We rent ice fishing kit from several lakeside depots. Our customers want to leave a second rod working at its own hole, so we need an automatic jigger: a stand that holds a rod, jigs the lure by battery power and tips the rod to signal a bite.

1. Take our rental rods, about 760 mm long with a spinning reel, 150 to 350 g together, with 5 g lures. Fitting the rod needs no tools.
2. Jig steadily at about 25 strokes a minute, or in bursts of about 8 s at 35 a minute, with rests adjustable from 20 to 75 s.
3. Let the customer set the lure's lift, from 130 mm or less to 165 mm or more.
4. Tip at a pull on the rod's tip that can be set anywhere from 0.1 to 0.3 N. A bite must also sound an alarm and stop the jigging.
5. Stay standing and undamaged with a fish pulling 8 N at the rod's tip. Whatever moves the line must survive its 20 N breaking load.
6. Run on AA cells, 12 V nominal, as our test benches do, at about 1.2 W. One set lasts two 8-hour days and is changed without tools.
7. Work at -20 °C in slush and blown snow.
8. Stand no higher than 650 mm. Without the rod, fold to 650 x 160 x 150 mm with no piece coming off, and weigh at most 2.5 kg.
9. Customers drop and force things. Depot staff must be able to replace any worn or broken part with hand tools, and must not be able to reconnect a lead wrongly.
10. We need 150 a year at a middle price. The maker is a small woodworking shop that also cuts sheet and turns small parts. It has no money for moulds and few hands for assembly.

# The design

## What the fish and the line ask

A bite of 0.1 N at a rod tip 475 mm ahead of the pivot gives only 0.05 N m. The rod must therefore hang in balance, on a pivot with little friction. The same pivot takes an 8 N fish. Once the arm has tipped, the pull acts about 425 mm ahead of it, or 3.4 N m.

The jigging load is small. Allowing 1 N in the line for ice and drag, both strands pull on the crank at 64 mm radius: at most 2 x 1 x 0.064 = 0.13 N m.

## Jigging without disturbing the balance

| Choice | Taken | Alternative, and why it loses |
|---|---|---|
| Moving the lure | A crank on the post plucks the line between reel and first guide | Rocking the rod: 165 mm of lift needs 165/475 rad, or 20° of swing, which hides a bite |
| Drive | Flat worm gear motor, 25 mm deep, inside the post | An in-line gear motor some 60 mm long would stand about 30 mm out of a 32 mm post |
| Setting the lift | A lever on the crank, locked by two pins | A clamping screw alone must hold 30 N x 52 mm = 1.56 N m by friction between slippery faces |
| Packing | The post folds on its base | A plug-in post is a loose piece |

## Crank and lift

The crank's axis is 500 mm above the ice. The lever turns about a screw 12.5 mm from that axis and carries the line pin 52 mm further on. Eight holes, set 17° off the crank's centre line, give eight different radii from 40 to 64 mm. At 40 mm, the line's path over the pin changes from about 377 to 494 mm, a lift of about 115 mm. At 64 mm the lift is about 185 mm.

With 20 N in both strands and the crank level, about 30 N pull the line pin down, and each index pin takes 30 x 52/16 = 98 N. The worm gear then takes 30 x 0.064 = 1.9 N m, far above its peak of 0.8. A slipping clutch in the hub or a stronger gear has to be worked out before release. The motor gives 0.4 N m against the 0.13 needed, and its worm holds the crank when the power is off. A bent plate carries the motor, so it goes in from the back.

## The balanced arm and its trigger

The arm runs on two flanged plastic bushes over a brass tube. The pivot bolt clamps the tube, so tightening it can't pinch the arm. A weight on an M5 stud trims the nose, and the rod can also be shifted in its grooves.

A magnet in a block on the post attracts the tip of an M6 bolt in the arm, 69 mm from the pivot. The bolt's gap sets the release, estimated at 0.04 to 0.17 N m. Divided by 475 mm, that is 0.08 to 0.36 N at the rod's tip. The line's run up to the crank pin takes back from a tenth to over a quarter of a bite's moment, so on the line it is about 0.1 to 0.5 N. To tip at 0.1 N throughout, the bolt is set beyond the 2.5 turns out that give 0.04 N m, to 0.1 x 0.475 x 0.7 = 0.033 N m. It has the travel; pivot friction has to allow it. A nut stops the bolt 0.6 mm short of the magnet.

The magnet holds the arm against a sprung pin in the post, which runs in a curved track in the arm's back. The track's deep part ends at level and at 37°, whatever the bolt's setting. The fish puts 3.4 N m/35 mm = 97 N on the pin. The end wall bears it over 7.85 x 4.5 mm, or 2.7 MPa, which is a lot for pine.

## Folding

With the rod off and the crank pointing down, back the bolt out 4.5 turns, pull the pin 6 mm and swing the arm down 91.5°. The bolt now faces a hole in the post, and locks the arm there when it is screwed back in. The hollow under the arm clears the buzzer. Twelve turns of the lock screw and one of the wing nut then free the post, which folds forward onto the base. The legs swing under it.

In use, the fish tries to fold the post with 8 x 0.41 = 3.3 N m. A wing nut tightened to 1.5 N m pulls about 940 N. At a friction of 0.3 and 20 mm mean radius this holds 5.6 N m, but ice on the paint could halve it to 2.8, which is too little. A knurled lock screw therefore runs in a threaded insert in the upright and 11 mm into a hole in the post, 35 mm below the hinge. Without any friction it takes 3.3/0.035 = 94 N, or 94/(6 x 10) = 1.6 MPa on the pine. A sprung pin would drop in by itself, but 19 mm of upright are too little to guide it. If the customer forgets the screw, the wing nut holds alone, and with ice in the hinge an 8 N fish can then fold the post. This stays open: the post needs a lock that drops in by itself, guided in a thicker upright or in a block screwed to it.

## Pieces for a woodworking shop

No piece needs a mould. The wooden parts come from planed boards, and the post's rooms are routed from its back.

| Pieces | Material | Process |
|---|---|---|
| Base, upright, post, arm, magnet block | Pine | Routed and drilled; painted, the block varnished |
| Cleat, rear foot | Acetal | Milled in two set-ups |
| Crank plate, stroke lever | Acetal, 5 mm | Laser cut, drilled, countersunk |
| Legs, motor plate | Aluminium 5052-H32, 3 and 1.5 mm | Laser cut, bent |
| Hub, line pin, pivot tube, stop pin | Brass C360 | Turned |
| Balance weight, second balance weight | Free-cutting steel | Turned, painted |
| Rear cover, battery door | ASA, 3 mm | Routed from sheet |
| Gasket, cell pad, felt washer | Foam, felt | Laser cut |
| Stop spring | Stainless steel 304 | Coiled |
| Timer board | FR4 | Etched, populated, coated |

Bought, among others: motor, switch and boot, buzzer, reed sensor, cell holder, magnets, bushes, inserts, hooks and fasteners.

## Power, alarm and leads

Eight lithium AA cells give 12 V. One switch position runs the motor steadily at 25 rpm. The other runs it at 35 rpm for about 8.5 s and rests it for 19 to 88 s. From about 18° of tip, a magnet in the arm closes the reed sensor. A latch then stops the motor and sounds the buzzer until the switch is put to off.

All leads stay in channels in the post, so none flexes at a joint. The five plugs differ in series or pin count, so no two leads can be swapped. A 2-pin plug might still be pushed off-centre into the 3-pin socket of its series, but then a 3-pin plug is left over. The switch and buzzer therefore need plugs of two other series, each with a pitch of its own, and the board room for them. Which series take the switch's 0.6 A and its leads, and still go under the cover, has to be worked out.

## Assembly and service

1. Legs to cleat; cleat and rear foot to base; upright screwed on, and its insert put in.
2. Hinge bolt, sensor, magnet block and buzzer into the post.
3. Motor on its plate, then board, cell holder and plugs.
4. Crank, stop pin and arm.
5. Gasket, cover, knob, cells and door.
6. Post to upright with the wing nut and the lock screw.

The cover comes off once the stop pin's knob and six screws are out and the switch is unplugged. The door has one thumb screw.

## Check against the brief

| Need | Verdict |
|---|---|
| 1. Rods, no tools | Met for fitting: two hooks are turned. Balance at 350 g: see 4 |
| 2. Rates and rests | Met by design: 25 and 35 rpm, 8.5 s, 19 to 88 s; to be tested cold |
| 3. Lift | Met: about 115 to 185 mm, set with a screwdriver |
| 4. Bite 0.1 to 0.3 N | To be tested with a 206 g outfit, which balances: 0.08 to 0.36 N at the tip, but at some crank angles the lightest bite on the line needs about 0.12 N unless the bolt is set further out, to 0.033 N m. To be tested at 150 g too, and at 350 g with the second balance weight |
| 4. Alarm and stop | Met by design; loudness to be tested |
| 5. 8 N fish | Doesn't tip over: 8 N acts 0.11 m past the leg tips, so 0.9 N m against about 5 from the stand's own weight. With the lock screw in, the post can't fold even with ice in the hinge: the screw takes 94 N. Missed if the screw is forgotten and the hinge is icy: a lock that drops in by itself has to be worked out. To be tested: hinge friction and the track's end |
| 5. 20 N line | Not shown: the worm gear takes 1.9 N m against a peak of 0.8, and needs a clutch or a stronger gear. To be tested: two taut strands can add up to about 33 N, mostly downwards, which gives 33 x 22 mm/6.3 mm³ = 115 MPa in the line pin and twists the motor plate |
| 6. Supply | 12 V met. 36 Wh/1.2 W = 30 h against 16; both the draw and the life at -20 °C are to be tested. Cells change without tools |
| 7. Cold and slush | To be tested: gasket, boot and felt washer keep water out |
| 8. Height | Met: about 570 mm with the lever at its longest |
| 8. Folded | Met: about 550 x 136 x 135 mm, nothing comes off |
| 8. Mass | 1.8 kg, an estimate; to be weighed |
| 9. Repair | Plugs can't be swapped; a 2-pin plug in a 3-pin socket is to be tested, and missed as drawn. Motor, switch and cell holder have soldered leads, so their spares come with leads and plugs fitted. Missed for the buzzer: its plug of 6 x 3.5 mm can't pass the 4 mm hole in the post, so the plug is fitted behind it, where the two contacts can be swapped. A wider hole that the buzzer still covers has to be worked out. Screws alone hold the upright, as glue would cost the base with it: the fish puts 3.3/0.06 = 55 N across each outer one, but how the upright and the rest of the stand take drops and forcing has to be tested. The alarm magnet is driven out with a punch through a hole from the arm's front. The reed sensor is drawn out by its leads once the gasket, which covers it and is then replaced, is peeled off and a bead of silicone is cut. Missed for the balancer's nut: its nylon ring grips the stud so hard that the nut would turn in bare pine, so it's set in epoxy and the arm is replaced whole. A screwed-on holder for it has to be worked out |
| 10. Volume and price | No moulds; not costed: price and assembly hours at 150 a year have to be worked out |

The heavy outfit is the main trade-off. Its extra 144 g sits about 140 mm behind the pivot and adds 0.20 N m. Weight and rod shift recover only about 0.07. The remaining 0.13 N m needs 0.27 N at the rod's tip before the magnet adds anything. A much longer nose would help, but it would meet the hinge bolt's head when the arm is folded. Heavy outfits therefore get a second balance weight, which comes in the box on a stud of its own and is screwed in by hand in place of the first, the one in the model. It's a plain cylinder of 22 x 41 mm and 0.063 kg heavier: run out to 0.28 m ahead of the pivot, it adds 0.063 x 9.81 x 0.28 = 0.17 N m, which leaves some trim. Before folding, it's screwed in to 1 mm from the nose, which takes up to 71/0.8 = 89 turns by hand. It then ends 192 + 1 + 41 = 234 mm from the pivot, and the hinge bolt's head begins at 235 mm. The door and its thumb screw also come off when cells are changed, and can be dropped in the snow, so they need a tether and a captive screw.

The model below doesn't have the two further series of plugs yet, nor a holder that lets the balancer's nut come out, nor a hole that lets the buzzer's plug through. It also lacks the second balance weight, the clutch or stronger gear, the post's self-acting lock, and the door's tether and captive screw. All of these hold up its release.

design.py (build123d, millimetres) builds the pieces and their assembly, and ends with product, the parts list, where each made piece names the folder of its shop programs. Its other words: bodies: what moves as one, the first standing still; joins: how the copies of a body hold; joints: a tree, each at 0 in the pose drawn; after: joints that move first; holds_by: the pair that keeps a setting, or hand, or load; loose: taken away before the rest moves; stops: copies that meet at the end of a range; springs: their two ends; cables: drawn only; order: each copy with the way it comes from, and how far; show: about six seconds of the product at work; comes_out: pulls right out; bends: pressed aside as the other moves; digs: goes into the ground; carries: the load of its use; yearly: how many are made in a year; spec: the ratings, loads, sizes and flows of such a product; turn: leaves its place by turning; drives: what moves each axis; tools: tool points with their payload. Part 1 of 3:

FILE: design.py
"""Auto jigger tip-up: a folding stand that jigs an ice rod's line with a motor crank and tips the rod at a bite."""
from math import atan2, cos, degrees, hypot, radians, sin, tan

from build123d import *


# Base. x runs towards the hole, y = 0 is the post's front face.
BOARD_W, BOARD_T = 89, 19
BASE_L, BASE_TAIL, BASE_TOP, BASE_ROUND, BASE_CORNER = 305, 100, 34, 3, 4
EASE, EDGE, LEAD_IN = 1, 0.3, 0.5  # broken edges in wood and in metal, and at the mouths of seats
STRIP_W, STRIP_T, STRIP_CORNER = 28, 7, 2  # cleat and rear foot
CLEAT_X, REAR_FOOT_X = 188, -82
SOLE_SETBACK, SOLE_BORE = 16, 9  # the sole under the rear strip runs out to the rear edge
LEG_STOP_L = 41.8  # the rib between the legs
STRIP_SCREW_Y = 12
NUT_SLOT_W, NUT_SLOT_L, NUT_SLOT_R, NUT_SLOT_DEPTH = 8.2, 14, 3, 11  # end grain holds the leg nut's flats
WASHER_SEAT_D, WASHER_SEAT_DEPTH = 11, 1.5
HOLLOW_L, HOLLOW_DEPTH, HOLLOW_R = 48, 5, 3  # the post's corner swings through it
UPRIGHT_BOTTOM, UPRIGHT_TOP, UPRIGHT_CORNER = 4, 117, 2
UPRIGHT_SCREW_X, UPRIGHT_SCREW_Z = (-30, 0, 30), 23
LEG_W, LEG_T, LEG_SPACING, LEG_HOLE = 20, 3, 62, 5.3
LEG_FLAT, LEG_BEND, LEG_BEND_R, LEG_CORNER = 122, 30, 4, 2
NEAR_LEG_ANGLE, FAR_LEG_ANGLE = -31, 38
WAVE_GAP = 0.6  # a wave washer as fitted

# Post. Its frame: x as above, y up from the foot, z towards the viewer from the front face.
POST_H, POST_T, POST_ROUND = 500, 32, 2
FOOT_CUT_X, FOOT_CUT_Y, FOOT_SWING_R = 17.5, 16, 59.5
HINGE_Y, HINGE_HOLE, POST_FOLD = 55, 8.5, 92.9
NECK_SEAT, NECK_DEPTH, NECK_RELIEF, NECK_CORNERS = 7.7, 5.5, 3, 6  # the hinge bolt's square neck is driven in
PIVOT, PIVOT_HOLE = (-16, 300), 6.1
PIVOT_SINK_D, PIVOT_SINK_DEPTH = 22, 12
LOCK_HOLE, LOCK_DEPTH = 7, 6  # takes the bolt of the folded arm
POST_LOCK_R, POST_LOCK_DEPTH, POST_LOCK_TURNS = 35, 13, 12  # the lock screw's distance below the hinge, its hole in the post, and the turns that free the post
CRANK_AXIS, CRANK_HOLE = (22, 466), 11
VENT, VENT_D = (480, -20), 3
BUMPER = (271.5, -6)  # cushions the bolt over the last half degree of the tip; the stop pin takes the load
BUZZER, BUZZER_ANGLE = (-30, 245), 115
BUZZER_LEAD, BUZZER_LEAD_D = (-29, 258), 4
SENSOR, SENSOR_D, SENSOR_L, SENSOR_HOLE, SENSOR_SKIN = (31, 290), 6, 19, 6.1, 3
# Rooms routed in the back: x from, x to, y from, y to, depth, corner radius.
FINGER_NOTCH = (31.5, 56, 238, 260, 18, 5.5)
BATTERY_BAY = (-34, 26, 133, 266, 17.7, 5.5)
BOARD_BAY = (-28, 23, 322, 426, 20, 5.5)
MOTOR_BAY = (0.5, 39.5, 393, 482, 27.5, 5.5)
EAR_BED = (-24, 12, 434, 482, 6, 5.5)
WIRE_WAY = (0.5, 12.5, 250, 332, 7, 5.5)
SENSOR_WAY = (3, 35, 286, 294, 10, 3.5)
DRAIN = (12, 20, 100, 142, 3, 3.5)
ROOMS = {"motor bay": MOTOR_BAY, "board bay": BOARD_BAY, "battery bay": BATTERY_BAY, "finger notch": FINGER_NOTCH,
         "ear bed": EAR_BED, "wire way": WIRE_WAY, "sensor way": SENSOR_WAY, "drain": DRAIN}
HEAD_ROOM_D, HEAD_ROOM_DEPTH = 7, 2  # for the motor screws' heads
COVER_T, COVER_W, COVER_R = 3, 87, 4
COVER_Y, DOOR_Y, LAP_PLAY = (276, 497), (108, 281), 0.5  # the cover laps over the door, sheds water and holds its top
COVER_SCREWS = [(x, y) for y in (303, 380, 491) for x in (-35, 35)]
DOOR_SCREW = (0, 114)
GASKET_T, GASKET_GAP, GASKET_R = 1.5, 1, 3  # soft EPDM sponge, free and as squeezed
GASKET_CUTS = [(-29, 29, 285, 484), (0, 39.5, 390, 484), (-38.5, 27, 232, 267), (-38.5, 38.5, 132, 232), FINGER_NOTCH[:4]]  # x from, x to, y from, y to
SWITCH, SWITCH_HOLE, SWITCH_TAB_R, SWITCH_TAB_HOLE, SWITCH_TAB_DEPTH = (-14, 408), 6.2, 6.4, 2.4, 2.1
TRIM_HOLE = 16  # over both trimmers
HOLDER = (-4, 195)
PAD_W, PAD_L, PAD_T, PAD_R = 10, 110, 3, 3  # soft open-cell foam
BLOCK_T, BLOCK_W, BLOCK_Y, BLOCK_SETBACK = 12, 22, (302, 370), 5
BLOCK_SCREW_Y = (312, 359)
MAGNET_D, MAGNET_POCKET, ALARM_MAGNET_T, HOLD_MAGNET_T = 8, 8.1, 4, 10  # both with north to the front
MAGNET_PROUD, MAGNET_LEAD = 0.5, 3  # it lies this far above the level arm's bolt
PILOT_2, PILOT_3, PILOT_4 = 1.5, 2, 2.7  # for 2.2, 3 and 4 mm screws in pine
TAP_DRILL = {3: 2.5, 4: 3.3, 5: 4.2}
CLEAR_3, CLEAR_4, SINK_3, SINK_4, SINK_M3 = 3.4, 4.5, 6, 8, 7.2  # clearance holes and countersinks
HEAD_M3 = 6.72  # ISO 10642
INSERT_3 = (3, 8, 6, 2, 4.8)  # thread, length, wood thread and its lead, pilot
INSERT_6 = (6, 15, 10, 2.5, 8)

# Arm. Its frame: the pivot on its rear face, x towards the nose. Corners: x, y, radius.
ARM_T, ARM_GAP, ARM_PITCH, ARM_TIP, ARM_FOLD = 19, 2.6, 1.5, 37, 91.5
TAIL_X, NOSE_X, KEEL_Y = -194, 192, -26.5
ARM_OUTLINE = [(TAIL_X, KEEL_Y, 2), (20, KEEL_Y, 25), (46, 7, 9), (72, 1, 60), (112, 1, 4), (131, KEEL_Y, 4), (NOSE_X, KEEL_Y, 2),
               (NOSE_X, 10, 4), (217, 13, 16), (217, 55, 9), (199, 55, 8), (198, 36, 4), (150, 36, 100), (112, 41, 150),
               (70, 41, 150), (18, 39, 12), (4, 47, 6), (-44, 39, 4), (-47, 28.5, 4), (-67, 25, 4), (-72, 8.5, 4), (TAIL_X, -11.5, 2)]
BUSH_BORE, BUSH_OD, BUSH_L, BUSH_FLANGE, BUSH_T, BUSH_SEAT = 8, 10, 7.5, 15, 1, 9.9
JOURNAL_D = 7.85  # of pivot tube and stop pin, which run free in the bushes once the seats have closed them
TUBE_D, TUBE_BORE, END_PLAY = JOURNAL_D, 6.2, 0.8  # room for the arm to swell outdoors; the magnet draws it onto the rear washer, so the play lies in front
BOLT_D, BOLT_L, BOLT_REACH, BOLT_RISE = 6, 35, 65, 22
BOLT_GAP = 0.6  # to the magnet, set with a feeler by the stop nut
BOLT_HOLE, RING_BORE, RING_CORD, RING_ROOM = 6.5, 5.5, 1.3, 2  # an O-ring under the insert grips the bolt's thread
ALARM_MAGNET = (46, 14)  # passes the reed sensor from 18 deg of tip on
PUNCH_HOLE = 3  # from the arm's front, to drive a broken alarm magnet out
STUD_D, STUD_PITCH, STUD_Y, STUD_SHOWING = 5, 0.8, -7, 19
STUD_L, STUD_HOLE, STUD_HOLE_DEPTH = 100, 5.5, 77  # right through the nose
STUD_NUT_X, STUD_NUT_H = 181, 6.2  # front face and height of the lock nut that the stud runs in
NUT_POCKET_L, NUT_POCKET_R, NUT_POCKET_DEPTH = 9, 2, 14.3
WINDOW_X, WINDOW_D, WINDOW_DEPTH = 149, 8.2, 13  # shows the stud, and drains its hole
PEG_HOLES, PEG_D, PEG_DEPTH = [(WINDOW_X, 5), (18, -10), (-105, -11)], 2, 7  # the arm lies on pegs to be painted
WEIGHT_L, WEIGHT_D, WEIGHT_FACE_D, WEIGHT_WIDEST = 30, 22, 9, 14
WEIGHT_THREAD, WEIGHT_TAPPED, WEIGHT_DRILL = 10, 12, 15  # depths of stud, thread and drill
HOOK_D, HOOK_L, HOOK_LEG, HOOK_THREAD, HOOK_OFFSET, HOOK_PILOT = 2.5, 34, 9, 16, 4, 1.7
HOOK_GAPS = (1, 0)  # over the blank: the rear hook stands clear until a fish lifts the grip, the front one bears 1 N

# Stop pin: a sprung pin in the post runs in a curved track in the arm's back. The track's deep part ends at level and at the
# full tip, whatever the sensitivity. Pulled back, the pin clears the step, and the shallow part ends over the lock hole
STOP_R, STOP_ANGLE = 35, 16.5  # from the pivot
STOP_D, STOP_REACH, STOP_PULL = JOURNAL_D, 8.5, 6  # its reach into the arm, and its stroke
STOP_NECK_D, STOP_TAIL_D, STOP_HOLE, STOP_COVER_HOLE = 6.4, 4.7, 5.2, 5.6  # the tail stays free in post and cover in damp and frost
STOP_BORE_DEPTH, STOP_TAPPED, STOP_DRILL = 21, 11, 13  # its room in the post, and the knob's thread and drill
TRACK_W, TRACK_DEEP, TRACK_SHALLOW = 9, 9.5, 3.5
SPRING_D, SPRING_WIRE, SPRING_COILS, SPRING_FREE, SPRING_L = 7.8, 0.6, 6, 20, 14  # 3 N fitted, 6 N pulled

# Crank. Its frame: the motor's axis on the post's front face.
CRANK_ANGLE, LEVER_ANGLE = 8, 17
FELT_D, FELT_BORE, FELT_T, FELT_GAP = 19, 8.7, 2, 1.5  # stretched over the hub's nose and squeezed by its collar
HUB_NOSE_D, HUB_NOSE_L, HUB_COLLAR_D, HUB_COLLAR_L, HUB_FLANGE_D, HUB_FLANGE_T = 9, 5, 15, 6, 34, 4
HUB_SCREW_R, HUB_SET_Z, HUB_THREAD = 12.5, 4.3, 3
SHEET_T = 5
PLATE_TOP, PLATE_TIP, PLATE_W, PLATE_TIP_W, PLATE_R = 39, 52, 63, 19, 5
LEVER_TOP, LEVER_TIP, LEVER_W, LEVER_TIP_W, LEVER_R, LEVER_HOLE = 24, 58, 29, 15, 5, 4.2
LEVER_THREAD, LEVER_PITCH, LEVER_TURNS = 4, 0.7, 5  # M4 in the hub's flange, and the turns that free the lever
INDEX_R, INDEX_COUNT, INDEX_HOLE = 8, 8, 3.1  # a ring of holes in the plate, under the lever
INDEX_D, INDEX_L, INDEX_SEAT = 3, 6, 2.9  # two pins, pressed half into the lever
PIN_R, PIN_D, PIN_L, PIN_HEAD_D, PIN_HEAD_L, PIN_ROUND, PIN_DIMPLE = 52, 4, 33, 7, 3, 2, 2.6
PIN_FOOT_D, PIN_FOOT_L = 7, 8  # the cone holds the screw, and keeps the line off the lever
PIN_THREAD, PIN_TAPPED, PIN_DRILL = 3, 4.5, 6  # M3, and the depths of its thread and drill

# Worm gear motor and its plate
GEAR_BOX_L = 46  # gearbox length
GEAR_BOX_W = 32  # gearbox width
GEAR_BOX_H = 25  # gearbox height
GEAR_END = 14.5  # from the shaft to the gearbox's far end
GEAR_MOTOR = 24.4  # motor diameter
GEAR_MOTOR_L = 31  # motor length
GEAR_SHAFT = 6  # output shaft's diameter
GEAR_OUT = 14  # shaft beyond the mounting face
GEAR_FLAT = 5.5  # shaft across its flat
GEAR_FLAT_L = 11  # length of the flat
GEAR_BOSS = 10  # diameter of the bush round the shaft
GEAR_BOSS_H = 0.8  # height of that bush
GEAR_HX = 33  # fixing holes, along the gearbox
GEAR_HY = 18  # fixing holes, across
GEAR_SCREW = 3  # fixing thread, metric coarse
GEAR_DEEP = 5  # depth of the thread
MOTOR_SCREWS = [(x * GEAR_HY / 2, GEAR_END - GEAR_BOX_L / 2 + y * GEAR_HX / 2) for x in (-1, 1) for y in (-1, 1)]
MOTOR_DEPTH = 6.5  # mounting face behind the post's front
BRACKET_T, BRACKET_R, BRACKET_CORNER = 1.5, 1.5, 3
BRACKET_TOE, BRACKET_WEB, BRACKET_EAR, BRACKET_Y = 16.5, 18, 44, (-30, 14)
EAR_SCREWS = [(34, -22), (34, 6)]

# Timer board, plugs and cells
PCB, PCB_W, PCB_L, PCB_T, PCB_R, PCB_HOLE, SPACER_H = (-2.5, 356), 48, 64, 1.6, 3, 3.2, 3
PCB_SCREWS = [(x, y) for x in (-19.5, 19.5) for y in (-27.5, 27.5)]
TRIMMERS = {"pause": (18, 1), "run": (10.5, -4.5)}
# JST series: pitch, length beyond the outer pins, width, height of the socket, height with its plug.
PLUG_SERIES = {"EH": (2.5, 5, 3.8, 6, 8.1), "PH": (2, 3.9, 4.5, 6, 8), "ZH": (1.5, 3, 3.5, 4.5, 5.6)}
SOCKET_WALL, SOCKET_FLOOR, PLUG_GRIP, KEY_INSET, KEY_PLAY = 0.5, 1.5, 0.04, 1.1, 0.2
# x, y, series, pins. No two are alike, so that leads can't be swapped; the cells have a series to themselves.
SOCKETS = {"battery": (0, -23, "EH", 2), "buzzer": (10, -23, "ZH", 3), "sensor": (-10, -23, "ZH", 2), "motor": (-10, 24, "PH", 2), "switch": (9, 24, "PH", 3)}
HOLDER_L, HOLDER_W, HOLDER_H, HOLDER_WALL, CELL_PITCH, CELLS = 58, 123, 16, 1.5, 15.1, 8
CELL_D, CELL_L = 14.3, 50.3  # IEC FR6
HOLDER_SCREWS = [(-12, -3.5 * CELL_PITCH), (12, 3.5 * CELL_PITCH)]
HOLDER_TAG_X, HOLDER_TAG_Z = (-13, -8), 12
WIRE_D, WIRE_BEND, WIRE_Z = 1.1, 4, -29.5

# The angler's rod, reel and lure. Distances run along the rod from the reel's foot.
ROD_FOOT, ROD_SLOPE, ROD_SKEW = (-140, 23.5, 8), 8.3, 1.1  # askew, so that guide and line pass in front of the arm's nose
ROD_BEND, ROD_BEND_R, ROD_TIP = 5.7, 1750, 616
BLANK_R, BLANK_TIP_R, GRIP_END = 2.3, 0.8, 57
HOOKS_AT, SEATS_AT, WRAP_AT = (79, 285), [(96, 158), (340, 358)], (161, 174)
GUIDES = [(303, 318, 333, 21, 4.5), (486, 497, 504, 8, 2.5), (594, ROD_TIP, ROD_TIP + 3, 4, 1.6)]  # wrap from, to, ring at, drop, radius
REEL_DROP, REEL_ROLL = 82, 31  # the reel leans on the arm's edge; the guides are in line with it
LURE_DROP, LURE_ANGLE = 174, 41

# Sizes that follow
HALF_W = BOARD_W / 2
BASE_Y, BASE_BOTTOM = POST_T - HALF_W, BASE_TOP - BOARD_T
HOLLOW_Y = HALF_W - POST_T - 1
LEG_NUTS = [(CLEAT_X, side * LEG_SPACING / 2) for side in (-1, 1)]
LEG_TOP, CLEAT_H = BASE_BOTTOM - STRIP_T, STRIP_T + LEG_T
LEG_TIP = (LEG_TOP - LEG_T - LEG_BEND_R * (1 - cos(radians(LEG_BEND)))) / sin(radians(LEG_BEND))
BOLT_R, BOLT_ANGLE = hypot(BOLT_REACH, BOLT_RISE), degrees(atan2(BOLT_RISE, BOLT_REACH))
BOLT = (BOLT_R * cos(radians(BOLT_ANGLE - ARM_PITCH)), BOLT_R * sin(radians(BOLT_ANGLE - ARM_PITCH)))
LOCK = (PIVOT[0] + BOLT_R * cos(radians(BOLT_ANGLE - ARM_FOLD)), PIVOT[1] + BOLT_R * sin(radians(BOLT_ANGLE - ARM_FOLD)))
BLOCK_L = BLOCK_Y[1] - BLOCK_Y[0]
MAGNET_Y = PIVOT[1] + BOLT_RISE + MAGNET_LEAD - BLOCK_Y[0]
BOLT_TIP = MAGNET_PROUD + BOLT_GAP - BLOCK_SETBACK
HOOK_PILOT_DEPTH = HOOK_L + 1
NUT_POCKET = (STUD_NUT_X - STUD_NUT_H / 2, STUD_Y)
RING_FLOOR = ARM_T - INSERT_6[1] - RING_ROOM
COVER_OUT, LAP = GASKET_GAP + COVER_T, DOOR_Y[1] - COVER_Y[0] + LAP_PLAY
STOP = (PIVOT[0] + STOP_R * cos(radians(STOP_ANGLE)), PIVOT[1] + STOP_R * sin(radians(STOP_ANGLE)))
STOP_L = COVER_OUT + POST_T + ARM_GAP + STOP_REACH
STOP_FLOOR = COVER_OUT + POST_T - STOP_BORE_DEPTH  # from the pin's tail
STOP_NECK, STOP_BODY = STOP_FLOOR + STOP_PULL, STOP_FLOOR + SPRING_L
TRACKS = {"fold": (ARM_FOLD, TRACK_SHALLOW), "tip": (ARM_TIP, TRACK_DEEP)}
WASHER_T = 1.6
TUBE_L = ARM_T + 2 * BUSH_T + END_PLAY
HUB_FACE = FELT_GAP + HUB_COLLAR_L + HUB_FLANGE_T
HEAD_SUNK = (SINK_M3 - HEAD_M3) / 2  # the heads lie under the faces where lever and plate slide
BRACKET_RISE = POST_T - EAR_BED[4] - MOTOR_DEPTH + BRACKET_T
PCB_Z = BOARD_BAY[4] - POST_T - SPACER_H
TRIM = (PCB[0] - sum(x for x, y in TRIMMERS.values()) / 2, PCB[1] + sum(y for x, y in TRIMMERS.values()) / 2)
BUZZER_EAR = 21.5
BUZZER_SCREWS = [(BUZZER[0] + k * BUZZER_EAR * cos(radians(BUZZER_ANGLE)), BUZZER[1] + k * BUZZER_EAR * sin(radians(BUZZER_ANGLE))) for k in (-1, 1)]
# Blind holes in the post: x, y, diameter, depth from the face.
POST_FRONT_HOLES = [(*LOCK, LOCK_HOLE, LOCK_DEPTH), (*STOP, BUSH_SEAT, STOP_BORE_DEPTH), *[(*p, PILOT_2, 11) for p in BUZZER_SCREWS]]
POST_BACK_HOLES = [(*SENSOR, SENSOR_HOLE, POST_T - SENSOR_SKIN), (*DOOR_SCREW, INSERT_3[-1], INSERT_3[1] + 2),
                   (0, HINGE_Y - POST_LOCK_R, LOCK_HOLE, POST_LOCK_DEPTH),
                   *[(*p, PILOT_3, 14) for p in COVER_SCREWS],
                   *[(CRANK_AXIS[0] - x, CRANK_AXIS[1] + y, PILOT_3, EAR_BED[4] + 15) for x, y in EAR_SCREWS],
                   *[(PCB[0] - x, PCB[1] + y, PILOT_3, BOARD_BAY[4] + 9) for x, y in PCB_SCREWS],
                   *[(HOLDER[0] - x, HOLDER[1] + y, PILOT_3, BATTERY_BAY[4] + 11) for x, y in HOLDER_SCREWS],
                   *[(CRANK_AXIS[0] + x, CRANK_AXIS[1] + y, HEAD_ROOM_D, MOTOR_BAY[4] + HEAD_ROOM_DEPTH) for x, y in MOTOR_SCREWS]]
POST_THROUGH_HOLES = {"hinge": (0, HINGE_Y, HINGE_HOLE), "pivot": (*PIVOT, PIVOT_HOLE), "crank": (*CRANK_AXIS, CRANK_HOLE), "buzzer lead": (*BUZZER_LEAD, BUZZER_LEAD_D),
                      "stop pin": (*STOP, STOP_HOLE)}
POST_SIDE_HOLES = [(*VENT, VENT_D, 9), (*BUMPER, PILOT_3, 15), *[(y, -BLOCK_SETBACK - BLOCK_W / 2, PILOT_3, 19) for y in BLOCK_SCREW_Y]]  # y, z, diameter, depth
STRIP_PILOT_DEPTH, UPRIGHT_PILOT_DEPTH = 15, 27
LOW, HIGH = (Align.CENTER, Align.CENTER, Align.MIN), (Align.CENTER, Align.CENTER, Align.MAX)


def rounded(corners):
    """A polygon with a radius of its own at each corner."""
    with BuildSketch() as shape:
        Polygon(*[c[:2] for c in corners], align=None)
        for x, y, r in corners:
            if r:
                fillet(shape.vertices().sort_by_distance((x, y, 0))[0], r)
    return shape.sketch


def mouths(piece, *diameters):
    """The rims of these holes on the piece's two faces."""
    levels = piece.edges().group_by(Axis.Z)
    return [rim for rim in (levels[0] + levels[-1]).filter_by(GeomType.CIRCLE) if rim.is_closed and round(2 * rim.radius, 2) in diameters]


def paddle(top, tip, width, tip_width, r):
    return rounded([(-tip_width / 2, -tip, r), (tip_width / 2, -tip, r), (width / 2, top, r), (-width / 2, top, r)])


def on_rod(s):
    """The rod's axis, s along it: the reel's weight bends it a little over the arm's hump."""
    bent = min(max(s - GRIP_END, 0), radians(ROD_BEND) * ROD_BEND_R)
    turn = bent / ROD_BEND_R
    return Location((min(s, GRIP_END) + ROD_BEND_R * sin(turn), ROD_BEND_R * (cos(turn) - 1), 0), (0, 0, -degrees(turn))) * Pos(max(s - GRIP_END - bent, 0), 0, 0)


def blank_r(s):
    return BLANK_R + (BLANK_TIP_R - BLANK_R) * (s - GRIP_END) / (ROD_TIP - GRIP_END)


def groove(seat):
    """The root of a vee groove that seats the blank at two places, run out at both ends."""
    start, end = [(ROD_IN_ARM * on_rod(s) * Pos(0, -blank_r(s) / sin(radians(45)) - 0.08, 0)).position for s in seat]
    run_out = (end - start).normalized() * 10
    return start - run_out, end + run_out


ROD_IN_ARM = Location(ROD_FOOT, (0, -ROD_SKEW, ROD_SLOPE))
GROOVES = [groove(seat) for seat in SEATS_AT]
# The hooks stand square to the blank, so that their legs swing clear of it either way.
HOOKS_IN_ARM = [ROD_IN_ARM * on_rod(s) * Pos(0, blank_r(s) + gap + HOOK_D / 2, -HOOK_OFFSET) * Rot(-90, 0, 0) * Rot(0, 0, -90) for s, gap in zip(HOOKS_AT, HOOK_GAPS)]


# Base and legs

def base_outline():
    with BuildSketch() as outline, Locations((BASE_L / 2 - BASE_TAIL, 0)):
        RectangleRounded(BASE_L, BOARD_W, BASE_CORNER)
    return outline.sketch


def make_base():
    """Origin: under the post's middle, on the underside's centre line."""
    with BuildPart() as base:
        extrude(base_outline(), amount=BOARD_T)
        fillet(base.edges().group_by(Axis.Z)[-1], BASE_ROUND)
        fillet(base.edges().group_by(Axis.Z)[0], EASE)
        with BuildSketch(Plane.XY.offset(BOARD_T)), Locations((0, HOLLOW_Y)):
            RectangleRounded(HOLLOW_L, POST_T + 10, HOLLOW_R, align=(Align.CENTER, Align.MIN))
        extrude(amount=-HOLLOW_DEPTH, mode=Mode.SUBTRACT)
        with BuildSketch(), Locations(*LEG_NUTS):
            RectangleRounded(NUT_SLOT_W, NUT_SLOT_L, NUT_SLOT_R)
        extrude(amount=NUT_SLOT_DEPTH, mode=Mode.SUBTRACT)
        with Locations(*LEG_NUTS):
            Hole(WASHER_SEAT_D / 2, WASHER_SEAT_DEPTH)
        with Locations((CLEAT_X, 0), (REAR_FOOT_X, 0)), GridLocations(0, 2 * STRIP_SCREW_Y, 1, 2):
            Hole(PILOT_4 / 2, STRIP_PILOT_DEPTH)
        with Locations(*[Location((x, HALF_W, UPRIGHT_SCREW_Z - BASE_BOTTOM), (90, 0, 0)) for x in UPRIGHT_SCREW_X]):
            Hole(PILOT_4 / 2, UPRIGHT_PILOT_DEPTH)
    return base.part


def upright_outline():
    with BuildSketch() as outline, Locations((0, (UPRIGHT_BOTTOM + UPRIGHT_TOP) / 2)):
        RectangleRounded(BOARD_W, UPRIGHT_TOP - UPRIGHT_BOTTOM, UPRIGHT_CORNER)
    return outline.sketch


def make_upright():
    """Origin: on the clamping face, at the level of the ice; z runs to the back."""
    with BuildPart() as upright:
        extrude(upright_outline(), amount=BOARD_T)
        fillet(upright.edges().group_by(Axis.Z)[-1], EASE)
        with Locations((0, BASE_TOP + HINGE_Y)):
            Hole(HINGE_HOLE / 2)
        with Locations((0, BASE_TOP + HINGE_Y - POST_LOCK_R, BOARD_T)):
            CounterBoreHole(BOLT_HOLE / 2, INSERT_6[-1] / 2, INSERT_6[1] + 1)
        chamfer(mouths(upright, INSERT_6[-1]), LEAD_IN)
        with Locations(*[(x, UPRIGHT_SCREW_Z, BOARD_T) for x in UPRIGHT_SCREW_X]):
            CounterSinkHole(CLEAR_4 / 2, SINK_4 / 2, counter_sink_angle=90)
    return upright.part


def make_cleat():
    """Origin: on the face that lies against the base; z runs down. The rib stops the legs straight ahead and stowed."""
    with BuildPart() as cleat:
        with BuildSketch():
            RectangleRounded(STRIP_W, BOARD_W, STRIP_CORNER)
        extrude(amount=STRIP_T)
        Box(STRIP_W, LEG_STOP_L, CLEAT_H, align=LOW)
        with GridLocations(0, LEG_SPACING, 1, 2):
            Hole(LEG_HOLE / 2)
        with Locations((0, 0, CLEAT_H)), GridLocations(0, 2 * STRIP_SCREW_Y, 1, 2):
            CounterSinkHole(CLEAR_4 / 2, SINK_4 / 2, counter_sink_angle=90)
    return cleat.part


def make_rear_foot():
    with BuildPart() as foot:
        with BuildSketch():
            RectangleRounded(STRIP_W, BOARD_W, STRIP_CORNER)
        extrude(amount=BASE_BOTTOM)
        with Locations((0, -HALF_W, STRIP_T)):
            Box(STRIP_W, 2 * SOLE_SETBACK, BASE_BOTTOM, align=LOW, mode=Mode.SUBTRACT)
        with Locations((0, 0, BASE_BOTTOM)), GridLocations(0, 2 * STRIP_SCREW_Y, 1, 2):
            CounterBoreHole(CLEAR_4 / 2, SOLE_BORE / 2, BASE_BOTTOM - CLEAT_H)
        with Locations((0, 0, CLEAT_H)), GridLocations(0, 2 * STRIP_SCREW_Y, 1, 2):
            CounterSinkHole(CLEAR_4 / 2, SINK_4 / 2, counter_sink_angle=90)
    return foot.part


def make_leg():
    """Origin: the pivot, on the underside. The tip is bent down to bite the ice."""
    with BuildPart() as leg:
        with BuildSketch(Plane.XZ):
            with BuildLine():
                flat = Line((0, LEG_T / 2), (LEG_FLAT, LEG_T / 2))
                bend = JernArc(flat @ 1, (1, 0), LEG_BEND_R + LEG_T / 2, -LEG_BEND)
                PolarLine(bend @ 1, LEG_TIP, -LEG_BEND)
            trace(line_width=LEG_T)
        extrude(amount=LEG_W / 2, both=True)
        Cylinder(LEG_W / 2, LEG_T, align=LOW)
        tip = leg.faces().sort_by(Axis.X)[-1]
        fillet(tip.edges().sort_by(SortBy.LENGTH)[:2], LEG_CORNER)
        Hole(LEG_HOLE / 2)
    return leg.part


# Post

def post_outline():
    """The rear corner of the foot is the upright stop; the front one is eased so that it can swing."""
    flat = HALF_W - FOOT_CUT_X
    with BuildSketch() as corner:
        Rectangle(HALF_W, FOOT_CUT_Y, align=Align.MIN)
        with Locations((0, HINGE_Y)):
            Circle(FOOT_SWING_R, mode=Mode.SUBTRACT)
    with BuildSketch() as outline:
        add(rounded([(-flat, 0, 0), (flat, 0, 0), (HALF_W, FOOT_CUT_Y, 0), (HALF_W, POST_H, 3), (-HALF_W, POST_H, 3), (-HALF_W, FOOT_CUT_Y, 0)]))
        add(corner.sketch, mode=Mode.SUBTRACT)
    return outline.sketch


def make_post():
    with BuildPart() as post:
        extrude(post_outline(), amount=-POST_T)
        fillet(post.edges().group_by(Axis.Z)[-1], POST_ROUND)
        fillet(post.edges().group_by(Axis.Z)[0], EASE)
        for x0, x1, y0, y1, depth, r in ROOMS.values():
            with BuildSketch(Plane.XY.offset(-POST_T)), Locations((x0, y0)):
                RectangleRounded(x1 - x0, y1 - y0, r, align=Align.MIN)
            extrude(amount=depth, mode=Mode.SUBTRACT)
        with Locations((*PIVOT, -POST_T)):
            Hole(PIVOT_SINK_D / 2, PIVOT_SINK_DEPTH)
        with BuildSketch(), Locations((0, HINGE_Y)):
            Rectangle(NECK_SEAT, NECK_SEAT)
            with GridLocations(NECK_CORNERS, NECK_CORNERS, 2, 2):
                Circle(NECK_RELIEF / 2)
        extrude(amount=-NECK_DEPTH, mode=Mode.SUBTRACT)
        for x, y, d in POST_THROUGH_HOLES.values():
            with Locations((x, y)):
                Hole(d / 2)
        for holes, z in ((POST_FRONT_HOLES, 0), (POST_BACK_HOLES, -POST_T)):
            for x, y, d, depth in holes:
                with Locations((x, y, z)):
                    Hole(d / 2, depth)
        chamfer(mouths(post, HINGE_HOLE, PIVOT_HOLE, CRANK_HOLE, LOCK_HOLE, BUSH_SEAT, INSERT_3[-1]), LEAD_IN)
        for y, z, d, depth in POST_SIDE_HOLES:
            with Locations(Location((HALF_W, y, z), (0, 90, 0))):
                Hole(d / 2, depth)
    return post.part


def make_magnet_block():
    """Origin: the lower front corner of the face that lies on the post's edge; x runs to the back, z outwards.

    The magnet lies a little above the bolt's tip, and so draws the arm up against the stop pin.
    """
    with BuildPart() as block:
        Box(BLOCK_W, BLOCK_L, BLOCK_T, align=Align.MIN)
        with Locations(*[(BLOCK_W / 2, y - BLOCK_Y[0], BLOCK_T) for y in BLOCK_SCREW_Y]):
            CounterSinkHole(CLEAR_3 / 2, SINK_3 / 2, counter_sink_angle=90)
        with Locations(Location((0, MAGNET_Y, BLOCK_T / 2), (0, -90, 0))):
            Hole(MAGNET_POCKET / 2, HOLD_MAGNET_T - MAGNET_PROUD)
        chamfer(block.faces().sort_by(Axis.X)[0].inner_wires()[0].edges(), LEAD_IN)
    return block.part


def make_stop_pin():
    """Origin: the end of its tail, which takes the knob. The spring lies round the neck, whose shoulder ends the stroke."""
    with BuildPart() as pin:
        for d, start in ((STOP_TAIL_D, 0), (STOP_NECK_D, STOP_NECK), (STOP_D, STOP_BODY)):
            with Locations((0, 0, start)):
                Cylinder(d / 2, STOP_L - start, align=LOW)
        chamfer(pin.edges().group_by(Axis.Z)[-1], LEAD_IN)
        chamfer(pin.edges().group_by(Axis.Z)[0], EDGE)
        Hole(THUMB_D / 2, STOP_TAPPED)  # M3
        Hole(TAP_DRILL[THUMB_D] / 2, STOP_DRILL)
    return pin.part


def make_stop_spring():
    with BuildPart() as spring:
        Cylinder(SPRING_D / 2, SPRING_L, align=LOW)
        Hole(SPRING_D / 2 - SPRING_WIRE)
    return spring.part


def panel_outline(low, high, low_r, high_r):
    side = COVER_W / 2
    return rounded([(-side, low, low_r), (side, low, low_r), (side, high, high_r), (-side, high, high_r)])


def gasket_outline():
    """One frame under cover and door. Its bar closes the wire way behind their joint."""
    with BuildSketch() as outline:
        add(panel_outline(DOOR_Y[0], COVER_Y[1], COVER_R, COVER_R))
        with BuildSketch(mode=Mode.SUBTRACT) as windows:
            for x0, x1, y0, y1 in GASKET_CUTS:
                with Locations((x0, y0)):
                    Rectangle(x1 - x0, y1 - y0, align=Align.MIN)
            fillet(windows.vertices(), GASKET_R)
        with Locations(*COVER_SCREWS, DOOR_SCREW):
            Circle(CLEAR_3 / 2, mode=Mode.SUBTRACT)
    return outline.sketch


def make_gasket():
    with BuildPart() as gasket:
        extrude(gasket_outline(), amount=GASKET_T)
    return gasket.part


def cover_outline():
    return panel_outline(*COVER_Y, 0, COVER_R)


def make_rear_cover():
    """Origin: on the outer face. A rebate on the inner one leaves the lip that laps over the door."""
    with BuildPart() as cover:
        extrude(cover_outline(), amount=COVER_T)
        with Locations((0, COVER_Y[0], COVER_T)):
            Box(COVER_W, 2 * LAP, COVER_T, mode=Mode.SUBTRACT)
        with Locations(*COVER_SCREWS):
            Hole(CLEAR_3 / 2)
        for place, d in ((SWITCH, SWITCH_HOLE), (TRIM, TRIM_HOLE), (STOP, STOP_COVER_HOLE)):
            with Locations(place):
                Hole(d / 2)
        with Locations((SWITCH[0], SWITCH[1] + SWITCH_TAB_R, COVER_T)):
            Hole(SWITCH_TAB_HOLE / 2, SWITCH_TAB_DEPTH)
    return cover.part


def door_outline():
    return panel_outline(*DOOR_Y, COVER_R, 0)


def make_battery_door():
    """Origin: on the outer face. A rebate there leaves the tongue that slides up under the cover's lip."""
    with BuildPart() as door:
        extrude(door_outline(), amount=COVER_T)
        with Locations((0, DOOR_Y[1])):
            Box(COVER_W, 2 * LAP, COVER_T, mode=Mode.SUBTRACT)
        with Locations(DOOR_SCREW):
            Hole(CLEAR_3 / 2)
    return door.part


def pad_outline():
    with BuildSketch() as outline:
        RectangleRounded(PAD_W, PAD_L, PAD_R)
    return outline.sketch


def make_cell_pad():
    with BuildPart() as pad:
        extrude(pad_outline(), amount=PAD_T)
    return pad.part


def make_motor_plate():
    """Origin: the motor's axis, on the side away from the gearbox. A Z of sheet whose ear is screwed to the post."""
    middle, (low, high) = BRACKET_T / 2, BRACKET_Y
    with BuildPart() as plate:
        with BuildSketch(Plane.XZ.offset(-low)):
            with BuildLine():
                FilletPolyline((-BRACKET_TOE, middle), (BRACKET_WEB + middle, middle), (BRACKET_WEB + middle, BRACKET_RISE + middle),
                               (BRACKET_EAR, BRACKET_RISE + middle), radius=BRACKET_R + middle)
            trace(line_width=BRACKET_T)
        extrude(amount=low - high)
        ends = plate.edges().filter_by(Axis.Z).group_by(Axis.X)
        fillet(ends[0] + ends[-1], BRACKET_CORNER)
        Hole(CRANK_HOLE / 2)
        with Locations(*MOTOR_SCREWS, *EAR_SCREWS):
            Hole(CLEAR_3 / 2)
    return plate.part


def make_timer_board():
    with BuildPart() as board:
        with BuildSketch():
            RectangleRounded(PCB_W, PCB_L, PCB_R)
            with Locations(*PCB_SCREWS):
                Circle(PCB_HOLE / 2, mode=Mode.SUBTRACT)
        extrude(amount=PCB_T)
    return board.part


# Crank

def felt_outline():
    with BuildSketch() as outline:
        Circle(FELT_D / 2)
        Circle(FELT_BORE / 2, mode=Mode.SUBTRACT)
    return outline.sketch


def make_felt_washer():
    with BuildPart() as felt:
        extrude(felt_outline(), amount=FELT_T)
    return felt.part


def make_hub():
    with BuildPart() as hub:
        with Locations((0, 0, FELT_GAP)):
            Cylinder(HUB_NOSE_D / 2, HUB_NOSE_L, align=HIGH)
            Cylinder(HUB_COLLAR_D / 2, HUB_COLLAR_L, align=LOW)
        with Locations((0, 0, HUB_FACE)):
            Cylinder(HUB_FLANGE_D / 2, HUB_FLANGE_T, align=HIGH)
        Hole(GEAR_SHAFT / 2)
        chamfer(hub.edges().filter_by(GeomType.CIRCLE).group_by(Axis.Z)[0], LEAD_IN)
        chamfer(hub.edges().filter_by(GeomType.CIRCLE).group_by(SortBy.RADIUS)[-1], EDGE)
        with Locations((0, 0, HUB_FACE)):
            with GridLocations(2 * HUB_SCREW_R, 0, 2, 1):
                Hole(HUB_THREAD / 2, HUB_FLANGE_T)  # M3
            with Locations((0, HUB_SCREW_R)):
                Hole(LEVER_THREAD / 2, HUB_FLANGE_T)  # M4
        with Locations(Location((HUB_COLLAR_D / 2, 0, HUB_SET_Z), (0, 90, 0))):
            Hole(HUB_THREAD / 2, HUB_COLLAR_D / 2)  # M3, for the set screw on the shaft's flat
    return hub.part


def plate_outline():
    return paddle(PLATE_TOP, PLATE_TIP, PLATE_W, PLATE_TIP_W, PLATE_R)


def index_ring():
    return PolarLocations(INDEX_R, INDEX_COUNT, LEVER_ANGLE)


def make_crank_plate():
    with BuildPart() as plate:
        extrude(plate_outline(), amount=SHEET_T)
        with Locations((0, 0, SHEET_T)), GridLocations(2 * HUB_SCREW_R, 0, 2, 1):
            CounterSinkHole(CLEAR_3 / 2, SINK_M3 / 2, counter_sink_angle=90)
        with Locations((0, HUB_SCREW_R)):
            Hole(CLEAR_4 / 2)
            with index_ring():
                Hole(INDEX_HOLE / 2)
    return plate.part


def lever_outline():
    return paddle(LEVER_TOP, LEVER_TIP, LEVER_W, LEVER_TIP_W, LEVER_R)


def make_stroke_lever():
    """Slackened, lifted and set down in other holes of the plate, it gives the pin eight radii, from 40 (short jig) to 64 (long jig)."""
    with BuildPart() as lever:
        extrude(lever_outline(), amount=SHEET_T)
        Hole(LEVER_HOLE / 2)
        with GridLocations(0, 2 * INDEX_R, 1, 2):
            Hole(INDEX_SEAT / 2, INDEX_L / 2)
        with Locations(Location((0, -PIN_R), (0, 180, 0))):
            CounterSinkHole(CLEAR_3 / 2, SINK_M3 / 2, counter_sink_angle=90)
    return lever.part


def make_line_pin():
    """Origin: under its foot. The line runs on the smooth shank, between the cone and the head; lifting the rod frees it."""
    with BuildPart() as pin:
        Cone(PIN_FOOT_D / 2, PIN_D / 2, PIN_FOOT_L, align=LOW)
        Cylinder(PIN_D / 2, PIN_L - PIN_HEAD_L, align=LOW)
        with Locations((0, 0, PIN_L)):
            Cylinder(PIN_HEAD_D / 2, PIN_HEAD_L, align=HIGH)
        fillet(pin.edges().group_by(Axis.Z)[-1], PIN_ROUND)
        with Locations((0, 0, PIN_L)):
            Cone(0, PIN_DIMPLE / 2, PIN_DIMPLE / 2, align=HIGH, mode=Mode.SUBTRACT)
        Hole(PIN_THREAD / 2, PIN_TAPPED)  # M3
        Hole(TAP_DRILL[PIN_THREAD] / 2, PIN_DRILL)
    return pin.part


# Arm

def arm_outline():
    return rounded(ARM_OUTLINE)


def track_outline(angle):
    """The stop pin meets one end with the arm level, and the other with it turned by this angle."""
    slack = degrees((TRACK_W - STOP_D) / 2 / STOP_R)
    with BuildSketch() as outline:
        SlotArc(CenterArc((0, 0), STOP_R, STOP_ANGLE - ARM_PITCH + slack, angle - 2 * slack, mode=Mode.PRIVATE), TRACK_W)
    return outline.sketch


def make_arm():
    with BuildPart() as arm:
        extrude(arm_outline(), amount=ARM_T)
        faces = arm.edges().group_by(Axis.Z)
        fillet(faces[0] + faces[-1], EASE)
        Hole(BUSH_SEAT / 2)
        with Locations((*BOLT, ARM_T)):
            CounterBoreHole(BOLT_HOLE / 2, INSERT_6[-1] / 2, ARM_T - RING_FLOOR)
        with Locations(ALARM_MAGNET):
            Hole(MAGNET_POCKET / 2, ALARM_MAGNET_T)
            Hole(PUNCH_HOLE / 2)
        with Locations((WINDOW_X, STUD_Y, ARM_T)):
            Hole(WINDOW_D / 2, WINDOW_DEPTH)
        with Locations(*[(*p, ARM_T) for p in PEG_HOLES]):
            Hole(PEG_D / 2, PEG_DEPTH)
        chamfer(mouths(arm, BUSH_SEAT, INSERT_6[-1], MAGNET_POCKET, WINDOW_D), LEAD_IN)
        for angle, depth in TRACKS.values():
            extrude(track_outline(angle), amount=depth, dir=(0, 0, 1), mode=Mode.SUBTRACT)
        with BuildSketch(), Locations(NUT_POCKET):
            RectangleRounded(NUT_POCKET_L, NUT_SLOT_W, NUT_POCKET_R)
        extrude(amount=NUT_POCKET_DEPTH, mode=Mode.SUBTRACT)
        with Locations(Location((NOSE_X, STUD_Y, ARM_T / 2), (0, 90, 0))):
            Hole(STUD_HOLE / 2, STUD_HOLE_DEPTH)
        for start, end in GROOVES:
            with BuildSketch(Plane(start, x_dir=(end - start).cross(Vector(0, -1, 0)), z_dir=end - start)):
                Rectangle(12, 12, rotation=45, align=Align.MIN)
            extrude(amount=(end - start).length, mode=Mode.SUBTRACT)
        with Locations(*HOOKS_IN_ARM):
            Hole(HOOK_PILOT / 2, HOOK_PILOT_DEPTH)
    return arm.part


def make_pivot_tube():
    """The pivot bolt clamps it, so the arm's bushes keep their end play."""
    with BuildPart() as tube:
        Cylinder(TUBE_D / 2, TUBE_L, align=LOW)
        chamfer(tube.edges().filter_by(GeomType.CIRCLE), EDGE)
        Hole(TUBE_BORE / 2)
    return tube.part


def weight_profile():
    """Half an egg: a flank arc from the flat end, running into a round nose. Gives where they meet, and both radii."""
    sag = WEIGHT_D / 2 - WEIGHT_FACE_D / 2
    flank = (WEIGHT_WIDEST**2 + sag**2) / (2 * sag)
    centre, nose = Vector(WEIGHT_D / 2 - flank, WEIGHT_WIDEST), WEIGHT_L - WEIGHT_WIDEST
    nose_r = (flank**2 - centre.X**2 - nose**2) / (2 * (flank - nose))
    joint = centre + (Vector(0, WEIGHT_L - nose_r) - centre).normalized() * flank
    return joint, flank, nose_r


def make_balance_weight():
    joint, flank, nose_r = weight_profile()
    with BuildPart() as weight:
        with BuildSketch(Plane.XZ):
            with BuildLine():
                Line((0, 0), (WEIGHT_FACE_D / 2, 0))
                RadiusArc((WEIGHT_FACE_D / 2, 0), joint, -flank)
                RadiusArc(joint, (0, WEIGHT_L), -nose_r)
                Line((0, WEIGHT_L), (0, 0))
            make_face()
        revolve(axis=Axis.Z)
        Hole(STUD_D / 2, WEIGHT_TAPPED)  # M5
        Hole(TAP_DRILL[STUD_D] / 2, WEIGHT_DRILL)
    return weight.part


# Standard parts

def make_screw(d, length, head_d, head_h, drive="cross", pointed=False):
    """Pan or button head."""
    with BuildPart() as screw:
        Cylinder(head_d / 2, head_h, align=LOW)
        fillet(screw.edges().group_by(Axis.Z)[-1], head_h * (0.55 if drive == "cross" else 0.85))
        Cylinder(d / 2, length, align=HIGH)
        chamfer(screw.edges().group_by(Axis.Z)[0], (0.4 if pointed else 0.12) * d)
        extrude(recess(d, drive).moved(Pos(0, 0, head_h)), amount=-0.6 * head_h, mode=Mode.SUBTRACT)
    return screw.part


def make_sunk_screw(d, length, head_d, drive="cross"):
    """Countersunk: a wood screw with a cross recess, or a machine screw with a socket."""
    point, tip = (1.2 * d, 0.04 * d) if drive == "cross" else (0.1 * d, 0.4 * d)
    with BuildPart() as screw:
        with BuildSketch(Plane.XZ):
            Polygon((0, -length), (tip, -length), (d / 2, point - length), (d / 2, (d - head_d) / 2), (head_d / 2, 0), (0, 0), align=None)
        revolve(axis=Axis.Z)
        extrude(recess(d, drive), amount=-0.35 * d, mode=Mode.SUBTRACT)
    return screw.part


def recess(d, drive):
    with BuildSketch() as shape:
        if drive == "cross":
            Rectangle(d, 0.22 * d)
            Rectangle(0.22 * d, d)
        else:
            RegularPolygon({3: 2, 5: 3}[d] / 2, 6, major_radius=False)
    return shape.sketch


def hexagon(flats, height):
    with BuildPart() as prism:
        Cylinder(flats / 2 / cos(radians(30)) + 0.01, height, align=LOW)
        chamfer(prism.edges().filter_by(GeomType.CIRCLE), 0.07 * flats)
        with BuildSketch():
            RegularPolygon(flats / 2, 6, major_radius=False)
        extrude(amount=height, mode=Mode.INTERSECT)
    return prism.part


def make_hex_bolt(length):
    with BuildPart() as bolt:
        add(hexagon(10, 4))
        Cylinder(BOLT_D / 2, length, align=HIGH)
        chamfer(bolt.edges().group_by(Axis.Z)[0], 0.6)
    return bolt.part


def make_nut(d, flats, height, over_all=0):
    with BuildPart() as nut:
        add(hexagon(flats, height))
        if over_all:
            Cylinder(0.46 * flats, over_all, align=LOW)  # collar with the nylon ring
            fillet(nut.edges().group_by(Axis.Z)[-1], 0.08 * flats)
        Hole(d / 2)
    return nut.part


def make_ring(bore, outside, height):
    with BuildPart() as ring:
        Cylinder(outside / 2, height, align=LOW)
        Hole(bore / 2)
    return ring.part


def make_set_screw():
    with BuildPart() as screw:
        Cylinder(3 / 2, 5, align=HIGH)
        chamfer(screw.edges().group_by(Axis.Z)[0], 0.36)
        with BuildSketch():
            RegularPolygon(1.5 / 2, 6, major_radius=False)
        extrude(amount=-2, mode=Mode.SUBTRACT)
    return screw.part


def make_stud():
    with BuildPart() as stud:
        Cylinder(STUD_D / 2, STUD_L, align=HIGH)
        chamfer(stud.edges().group_by(Axis.Z)[0], 0.6)
    return stud.part


CARRIAGE_D, CARRIAGE_L, CARRIAGE_THREAD, CARRIAGE_HEAD, CARRIAGE_DOME = 8, 65, 22, 20, 4.5  # DIN 603


def make_carriage_bolt():
    dome = (CARRIAGE_HEAD**2 / 4 + CARRIAGE_DOME**2) / (2 * CARRIAGE_DOME)
    with BuildPart() as bolt:
        with Locations((0, 0, CARRIAGE_DOME - dome)):
            Sphere(dome)
        split(bisect_by=Plane.XY, keep=Keep.TOP)
        Box(CARRIAGE_D, CARRIAGE_D, 5, align=HIGH)  # square neck
        Cylinder(7.19 / 2, CARRIAGE_L - CARRIAGE_THREAD, align=HIGH)
        with Locations((0, 0, CARRIAGE_THREAD - CARRIAGE_L)):
            Cylinder(CARRIAGE_D / 2, CARRIAGE_THREAD, align=HIGH)
        chamfer(bolt.edges().sort_by(Axis.Z)[0], 0.75)
    return bolt.part


def make_wing_nut():
    with BuildPart() as nut:
        for side in (-1, 1):
            with BuildSketch(Plane.XZ):
                with Locations((side * 13.5, 14)):
                    Circle(6)
                Polygon(*[(side * x, z) for x, z in ((2, 2), (7, 2), (17, 9.2), (8.4, 17), (2, 7))][::side], align=None)
            extrude(amount=1.4, both=True)
        Cone(8, 6.5, 10, align=LOW)
        Hole(CARRIAGE_D / 2)
    return nut.part


THUMB_D, THUMB_L, THUMB_HEAD_D, THUMB_H, THUMB_RIM = 3, 10, 12, 7.5, 2.5  # DIN 464
LOCK_SCREW = (6, 30, 24, 15, 5)  # the same in M6


def make_thumb_screw(d=THUMB_D, length=THUMB_L, head_d=THUMB_HEAD_D, height=THUMB_H, rim=THUMB_RIM):
    with BuildPart() as screw:
        with Locations((0, 0, height)):
            Cylinder(head_d / 2, rim, align=HIGH)
        chamfer(screw.edges().filter_by(GeomType.CIRCLE), EDGE)
        with Locations((0, 0, height)), PolarLocations(head_d / 2, 30):
            Box(0.5, 0.5, rim, rotation=(0, 0, 45), align=HIGH, mode=Mode.SUBTRACT)  # knurl
        Cylinder(d, height - rim, align=LOW)
        Cylinder(d / 2, length, align=HIGH)
        chamfer(screw.faces().sort_by(Axis.Z)[0].edges(), EDGE)
    return screw.part


def make_wood_insert(thread, length, outside, lead, pilot):
    with BuildPart() as insert:
        Cylinder(outside / 2, length, align=HIGH)
        chamfer(insert.edges().group_by(Axis.Z)[0], 0.15 * outside)
        Hole(thread / 2)
        Box(2 * outside, 0.3 * thread, thread, mode=Mode.SUBTRACT)
    return insert.part


def make_index_pin():
    with BuildPart() as pin:
        Cylinder(INDEX_D / 2, INDEX_L, align=LOW)
        chamfer(pin.edges().filter_by(GeomType.CIRCLE), EDGE)
    return pin.part


def make_bolt_ring():
    with BuildPart() as ring:
        Torus((RING_BORE + RING_CORD) / 2, RING_CORD / 2)
    return ring.part


def make_bush():
    with BuildPart() as bush:
        Cylinder(BUSH_OD / 2, BUSH_L - BUSH_T, align=HIGH)
        chamfer(bush.edges().group_by(Axis.Z)[0], 0.5)
        Cylinder(BUSH_FLANGE / 2, BUSH_T, align=LOW)
        Hole(BUSH_BORE / 2)
        chamfer(bush.edges().group_by(Axis.Z)[-1].sort_by(SortBy.RADIUS)[0], 0.3)
    return bush.part


def make_magnet(length):
    with BuildPart() as magnet:
        Cylinder(MAGNET_D / 2, length, align=LOW)
        chamfer(magnet.edges().filter_by(GeomType.CIRCLE), 0.2)
    return magnet.part


BUMPER_D = 12  # diameter at the product
BUMPER_D2 = 10  # diameter at the free end
BUMPER_H = 6  # height
BUMPER_HOLE = 3.3  # hole for the screw
BUMPER_SINK = 6.8  # recess for the screw's head
BUMPER_SEAT = 2.2  # from the product to the face under the screw's head
BUMPER_WASHER = 8.4  # washer's outside diameter


def make_bumper_foot():
    with BuildPart() as foot:
        with Locations((0, 0, -BUMPER_H / 2)):
            Cone(BUMPER_D2 / 2, BUMPER_D / 2, BUMPER_H)
        fillet(foot.edges().group_by(Axis.Z)[0], 0.08 * BUMPER_H + 0.3)
        with Locations((0, 0, -BUMPER_H / 2)):
            Cylinder(BUMPER_HOLE / 2, BUMPER_H, mode=Mode.SUBTRACT)
        with Locations((0, 0, -(BUMPER_H + BUMPER_SEAT) / 2)):
            Cylinder(BUMPER_SINK / 2, BUMPER_H - BUMPER_SEAT, mode=Mode.SUBTRACT)
        with Locations((0, 0, 0.5 - BUMPER_SEAT)):
            Cylinder(BUMPER_WASHER / 2, 1, mode=Mode.SUBTRACT)  # the washer, moulded in
    return foot.part

def make_bumper_washer():
    with BuildPart() as washer:
        with Locations((0, 0, 0.5 - BUMPER_SEAT)):
            Cylinder(BUMPER_WASHER / 2, 1)
            Cylinder(BUMPER_HOLE / 2, 1, mode=Mode.SUBTRACT)
    return washer.part


def make_hole_plug():
    """Origin: under its head. Six fingers wedge behind the panel."""
    shank, barb = TRIM_HOLE / 2 - 0.05, TRIM_HOLE / 2 + 0.35
    with BuildPart() as plug:
        with BuildSketch(Plane.XZ):
            Polygon((0, 0), (shank - 1.1, 0), (shank - 1.1, -9), (shank - 0.5, -9), (barb, -3.8), (shank, -COVER_T + 0.1), (shank, 0),
                    (10, 0), (10, 1.2), (5, 1.45), (0, 1.5), align=None)
        revolve(axis=Axis.Z)
        with Locations((0, 0, -0.8)), PolarLocations(TRIM_HOLE / 2, 6):
            Box(8, 1.8, 9, align=HIGH, mode=Mode.SUBTRACT)
    return plug.part


def make_square_hook():
    """Origin: where the axes of shank and leg meet."""
    with BuildPart() as hook:
        with BuildLine():
            path = FilletPolyline((0, 0, -HOOK_L), (0, 0, 0), (HOOK_LEG, 0, 0), radius=HOOK_D)
        with BuildSketch(Plane.XY.offset(-HOOK_L)):
            Circle(HOOK_D / 2)
        sweep(path=path)
        chamfer(hook.edges().group_by(Axis.Z)[0], 0.4 * HOOK_D)
    return hook.part


# Electric parts

def make_gear_gearbox():
    mid = GEAR_END - GEAR_BOX_L / 2
    with BuildPart() as gearbox:
        with Locations((mid, 0, -GEAR_BOX_H / 2)):
            Box(GEAR_BOX_L, GEAR_BOX_W, GEAR_BOX_H)
        fillet(gearbox.edges().filter_by(Axis.Z), 3)
        with BuildSketch(Plane.XY.offset(-2)):
            with Locations((mid, 0)):
                RectangleRounded(GEAR_BOX_L, GEAR_BOX_W, 3)
                RectangleRounded(GEAR_BOX_L - 0.8, GEAR_BOX_W - 0.8, 2.6, mode=Mode.SUBTRACT)
        extrude(amount=-0.4, mode=Mode.SUBTRACT)  # the joint under the cover plate
        with Locations((0, 0, GEAR_BOSS_H / 2)):
            Cylinder(GEAR_BOSS / 2, GEAR_BOSS_H)
        with Locations((0, 0, -GEAR_BOX_H / 2)):
            Cylinder(GEAR_SHAFT / 2 + 0.05, 2 * GEAR_BOX_H, mode=Mode.SUBTRACT)
        with Locations(*[(mid + x * GEAR_HX / 2, y * GEAR_HY / 2, -GEAR_DEEP / 2) for x in (-1, 1) for y in (-1, 1)]):
            Cylinder(GEAR_SCREW / 2, GEAR_DEEP, mode=Mode.SUBTRACT)
    return gearbox.part


def make_gear_motor():
    back = GEAR_END - GEAR_BOX_L - GEAR_MOTOR_L
    with BuildPart() as motor:
        with Locations(Location((back + GEAR_MOTOR_L / 2, 0, -GEAR_BOX_H / 2), (0, 90, 0))):
            Cylinder(GEAR_MOTOR / 2, GEAR_MOTOR_L)
        fillet(motor.faces().sort_by(Axis.X)[0].edges(), 1.5)
        with Locations(Location((back - 1.2, 0, -GEAR_BOX_H / 2), (0, 90, 0))):
            Cylinder(GEAR_MOTOR * 0.2, 2.4)  # the rear bearing
    return motor.part


def make_gear_tags():
    back = GEAR_END - GEAR_BOX_L - GEAR_MOTOR_L
    with BuildPart() as tags:
        with Locations((back - 4, GEAR_MOTOR * 0.33, -GEAR_BOX_H / 2), (back - 4, -GEAR_MOTOR * 0.33, -GEAR_BOX_H / 2)):
            Box(8, 0.5, 2.8)
            Cylinder(0.6, 3, rotation=(90, 0, 0), mode=Mode.SUBTRACT)
    return tags.part


def make_gear_shaft():
    with BuildPart() as shaft:
        with Locations((0, 0, (GEAR_OUT - GEAR_BOX_H) / 2)):
            Cylinder(GEAR_SHAFT / 2, GEAR_OUT + GEAR_BOX_H)
        chamfer(shaft.edges().filter_by(GeomType.CIRCLE), 0.4)
        with Locations((GEAR_FLAT, 0, GEAR_OUT - GEAR_FLAT_L / 2)):
            Box(GEAR_SHAFT, GEAR_SHAFT, GEAR_FLAT_L, mode=Mode.SUBTRACT)
    return shaft.part


SWITCH_D, SWITCH_BUSH, SWITCH_PIVOT, SWITCH_DEPTH, SWITCH_TAG_L, SWITCH_TAG_PITCH = 6, 9, 6.9, 9.7, 4.2, 4.7
TAB_WASHER_T = 0.5


def make_switch_bush():
    with BuildPart() as bush:
        Box(7.9, 13.2, 0.6, align=HIGH)
        Cylinder(SWITCH_D / 2, SWITCH_BUSH, align=LOW)
        chamfer(bush.edges().group_by(Axis.Z)[-1], 0.4)
        with Locations((0, 0, SWITCH_BUSH)):
            Hole(2.2, 4.5)
        with Locations((0, SWITCH_D / 2)):
            Box(0.96, 0.9, SWITCH_BUSH, align=LOW, mode=Mode.SUBTRACT)  # keyway
    return bush.part


def make_tab_washer():
    """Its key lies in the switch's keyway, its tab in a blind hole on the cover's inner face."""
    with BuildPart() as washer:
        with BuildSketch():
            Circle(6)
            with Locations((0, SWITCH_TAB_R - 1)):
                Rectangle(2, 2 + TAB_WASHER_T)
            Circle(SWITCH_HOLE / 2, mode=Mode.SUBTRACT)
            with Locations((0, SWITCH_D / 2)):
                Rectangle(0.85, 0.8)
        extrude(amount=TAB_WASHER_T)
        with Locations((0, SWITCH_TAB_R, TAB_WASHER_T)):
            Box(2, TAB_WASHER_T, 2, align=LOW)
    return washer.part


def make_switch_boot():
    """Origin: on the panel. It screws onto the switch's bush; its skirt is pressed on the panel round the nut, and its lip hugs the lever."""
    with BuildPart() as boot:
        with BuildSketch(Plane.XZ):
            Polygon((4.8, -0.4), (6.5, -0.4), (6, 6), (4, 7.5), (1.15, 7.5), (1.15, 6), (SWITCH_D / 2, 6), (SWITCH_D / 2, 2.2), (4.8, 2.2), align=None)
        revolve(axis=Axis.Z)
    return boot.part
